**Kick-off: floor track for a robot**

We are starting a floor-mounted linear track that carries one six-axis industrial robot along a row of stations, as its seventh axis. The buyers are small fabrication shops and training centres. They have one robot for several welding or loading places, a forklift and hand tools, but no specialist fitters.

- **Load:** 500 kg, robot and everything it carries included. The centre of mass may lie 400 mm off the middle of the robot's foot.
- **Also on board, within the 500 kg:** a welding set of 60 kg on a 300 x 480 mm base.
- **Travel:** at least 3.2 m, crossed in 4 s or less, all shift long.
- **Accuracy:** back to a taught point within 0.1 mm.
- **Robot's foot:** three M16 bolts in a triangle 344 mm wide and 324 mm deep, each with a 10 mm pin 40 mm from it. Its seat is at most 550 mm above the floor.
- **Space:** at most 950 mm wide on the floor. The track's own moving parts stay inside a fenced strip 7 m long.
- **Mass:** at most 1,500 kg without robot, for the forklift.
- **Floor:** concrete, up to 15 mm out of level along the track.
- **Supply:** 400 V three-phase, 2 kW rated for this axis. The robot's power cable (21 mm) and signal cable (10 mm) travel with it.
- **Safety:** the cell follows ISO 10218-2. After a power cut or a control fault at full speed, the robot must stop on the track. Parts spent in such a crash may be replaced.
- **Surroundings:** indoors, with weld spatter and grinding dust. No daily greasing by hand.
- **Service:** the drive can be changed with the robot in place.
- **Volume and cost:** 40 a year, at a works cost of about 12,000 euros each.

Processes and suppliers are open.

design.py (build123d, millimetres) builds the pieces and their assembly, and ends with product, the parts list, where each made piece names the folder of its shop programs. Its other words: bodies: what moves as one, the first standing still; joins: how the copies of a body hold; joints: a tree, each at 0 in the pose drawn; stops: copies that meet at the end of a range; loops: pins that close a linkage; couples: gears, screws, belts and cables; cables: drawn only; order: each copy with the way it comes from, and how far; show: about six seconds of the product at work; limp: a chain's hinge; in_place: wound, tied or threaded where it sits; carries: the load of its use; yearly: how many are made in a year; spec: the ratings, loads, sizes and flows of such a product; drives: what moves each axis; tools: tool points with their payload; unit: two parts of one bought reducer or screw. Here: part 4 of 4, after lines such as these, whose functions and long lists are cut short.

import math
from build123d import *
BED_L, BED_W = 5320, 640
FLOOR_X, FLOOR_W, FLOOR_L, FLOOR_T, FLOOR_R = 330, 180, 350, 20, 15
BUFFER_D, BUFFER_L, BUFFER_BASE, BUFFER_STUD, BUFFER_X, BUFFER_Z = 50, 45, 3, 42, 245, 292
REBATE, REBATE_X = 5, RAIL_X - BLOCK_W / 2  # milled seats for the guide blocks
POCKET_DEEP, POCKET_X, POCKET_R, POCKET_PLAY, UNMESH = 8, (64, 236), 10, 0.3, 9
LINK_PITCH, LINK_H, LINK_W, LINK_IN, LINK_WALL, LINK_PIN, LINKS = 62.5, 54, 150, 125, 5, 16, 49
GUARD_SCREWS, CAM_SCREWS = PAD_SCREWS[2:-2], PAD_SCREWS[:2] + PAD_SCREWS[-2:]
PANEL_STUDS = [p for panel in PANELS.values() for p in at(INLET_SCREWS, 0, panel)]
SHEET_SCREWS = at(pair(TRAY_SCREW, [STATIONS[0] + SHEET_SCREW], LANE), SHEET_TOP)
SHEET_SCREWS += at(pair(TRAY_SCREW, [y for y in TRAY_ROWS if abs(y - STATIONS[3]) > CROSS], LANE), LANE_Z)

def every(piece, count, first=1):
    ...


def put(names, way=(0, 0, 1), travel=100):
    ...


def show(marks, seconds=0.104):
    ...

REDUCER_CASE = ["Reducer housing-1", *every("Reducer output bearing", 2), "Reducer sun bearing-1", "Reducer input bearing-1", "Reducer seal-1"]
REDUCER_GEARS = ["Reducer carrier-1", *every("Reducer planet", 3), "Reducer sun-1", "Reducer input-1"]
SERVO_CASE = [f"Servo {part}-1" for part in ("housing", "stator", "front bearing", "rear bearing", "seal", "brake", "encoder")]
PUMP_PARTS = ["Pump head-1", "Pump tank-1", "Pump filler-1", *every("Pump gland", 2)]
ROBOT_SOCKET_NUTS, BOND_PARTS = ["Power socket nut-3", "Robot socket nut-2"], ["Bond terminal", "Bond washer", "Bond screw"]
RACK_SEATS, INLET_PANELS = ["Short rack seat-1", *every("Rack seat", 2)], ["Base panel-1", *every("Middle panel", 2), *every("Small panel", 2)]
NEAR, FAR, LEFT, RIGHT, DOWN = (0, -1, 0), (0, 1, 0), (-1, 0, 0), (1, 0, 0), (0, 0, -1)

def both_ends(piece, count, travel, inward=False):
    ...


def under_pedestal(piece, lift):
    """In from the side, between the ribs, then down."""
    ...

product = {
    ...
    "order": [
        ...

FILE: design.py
        put([*every("Tread plate", 4), "Floor sheet-1"], NEAR, BED_L), *both_ends("End cover", 1, 300),
        put(every("Cover screw", 8)), put(["Chain tray-1", "Far tray-1", "Duct shim-1"], travel=200), put("Middle tray-1", travel=200),
        put(every("Floor screw", len(SHEET_SCREWS))),
        put(every("Rack guard", 3)), put(every("Guard screw", len(GUARD_SCREWS))), put(every("Limit cam", 2)), put(every("Cam screw", 4)),
        {"group": "duct", "steps": [put("Duct-1"), put(every("Panel stud", len(PANEL_STUDS)), DOWN, 20), put(INLET_PANELS), put(every("Panel stud nut", len(PANEL_STUDS))),
            put(["Robot power inlet-1", "Power socket-1", "Robot signal inlet-1", "Signal socket-1", "Auxiliary socket-1"], NEAR, 80),
            put(["Robot socket nut-1", *every("Power socket nut", 2), *every("Signal socket nut", 2)], FAR, 80)]},
        put("@duct", travel=200), put("Duct-2", travel=200), put(every("Duct screw", 6)), *[put(f"{part}-1") for part in BOND_PARTS],
        put("Duct lid-1"), put("Duct lid-2"),  # over the cables
        put(["Chain fixed end-1", "Cable clamp-1"], travel=200), put(every("Fixed end screw", 4)),
        *[put([f"Guide block-{k}", *every("Guide end cap", 2, 2 * k - 1)], NEAR, BED_L) for k in range(6, 0, -1)],
        {"group": "deck", "steps": [{"group": "guard", "steps": [put("Pinion guard-1"), put("Guard skirt-1", RIGHT, 20)]},
            put("Carriage plate-1"), put("@guard", DOWN, 20), put(every("Pinion guard screw", 2), DOWN, 130)]},
        {"put": ["@deck"], "path": [[0, 0, REBATE + 2], [-UNMESH, 0, 0], [0, 0, 200]]},
        put(every("Block screw", 24)), *both_ends("Striker", 2, 20), *both_ends("Striker screw", 4, 30),
        *both_ends("End plate", 1, 60), *both_ends("End bolt", 4, 60),

        *[put([f"Buffer-{k}", f"Buffer stud-{k}"], FAR if k < 3 else NEAR, 60) for k in (1, 2, 3, 4)], *both_ends("Buffer washer", 2, 40),
        *both_ends("Buffer nut", 2, 40),
        put(every("Cover cleat", 4)), *both_ends("Cleat screw", 4, 60, inward=True),
        put(every("Oil grommet", 6)), put(every("Oil line clip", 4) + every("Lead clip", 6)), put(every("Clip screw", 10)),
        put(every("Set stop", 2)), put(every("Set stop screw", 4)),
        put(["Pedestal dowel-1", "Pedestal diamond pin-1"]),
        {"group": "pedestal", "steps": [put("Pedestal base-1"), put("Pedestal column-1"), put(every("Pedestal rib", 8), travel=150), put("Pedestal top-1"),
            put(every("Robot pad", 3))]},
        put("@pedestal", travel=250), *under_pedestal("Pedestal washer", 10), *under_pedestal("Pedestal bolt", 55),  # the top has no holes: a torque wrench reaches them from the side
        {"group": "tower", "steps": [put("Tower base-1"), put("Tower channel-1"), put("Tower shelf-1"), put("Tower brace-1", FAR)]},
        put("@tower"), put(every("Tower screw", 4), travel=40),
        {"group": "drive", "steps": [
            put("Drive plate-1"), put("Felt axle-1", DOWN, 30), put("Oil elbow-1", travel=20), put("Felt pinion-1", DOWN, 50), put("Felt washer-1", DOWN, 20),
            put("Felt screw-1", DOWN, 20),
            put(REDUCER_CASE + REDUCER_GEARS, travel=160), put(every("Reducer screw", 4), travel=170), put("Lifting eye-1", travel=30),
            put("Pinion spacer-1", DOWN), put("Pinion key-1", RIGHT, 20), put("Drive pinion-1", DOWN, 90), put("Pinion retainer-1", DOWN, 20),
            put("Pinion screw-1", DOWN, 50),
            put(SERVO_CASE + ["Servo rotor-1"], NEAR, 80), put(every("Servo screw", 4), NEAR, 240)]},
        {"put": ["@drive"], "path": [[-UNMESH, 0, 0], [0, 0, 200], [300, 0, 0]]},  # on a hoist, by its eye; it comes out the same way, with robot and tower in place
        put(every("Drive plate washer", 4), travel=200), put(every("Drive plate screw", 4), travel=200),
        put("Push block-1"), put(every("Push block screw", 2)), put("Mesh nut-1"), put("Mesh screw-1", LEFT, 50),
        put(["Servo power plug-1", "Encoder plug-1"], FAR, 20),
        put("Pump bracket-1"), put(every("Bracket screw", 2)), put(PUMP_PARTS, LEFT), put(every("Pump screw", 2), RIGHT, 30),
        put(["Oil manifold-1", "Sensor hub-1", "Robot panel-1"]), put(every("Fitting screw", 4) + every("Robot panel screw", 2)), put(every("Hub plug", 3)),
        put(["Robot signal socket-1", "Robot power socket-1"], NEAR, 80), put(ROBOT_SOCKET_NUTS, FAR, 80), *[put(f"{part}-2") for part in BOND_PARTS],
        put("Clamp jaw-1", NEAR), put("Clamp jaw-2", NEAR), put(every("Jaw screw", 2), NEAR),
        put(every("Limit switch", 2)), put(every("Switch nut", 2)),
        # The links are snapped together on the bench, and the chain is laid in whole with its covers open
        *[{"put": [copy], "in_place": "opened"} for copy in every("Chain link", LINKS) + ["Chain moving end-1", "Cable clamp-2"]],
        put(every("Moving end screw", 4)),
    ],
    "show": show([0, 14, -15, 0]),
    "spec": {"size": [2 * FLOOR_X + FLOOR_W, BED_L + 2 * BUFFER_STUD, None], "grams": 1000000, "volts": 400, "watts": 2000},
}
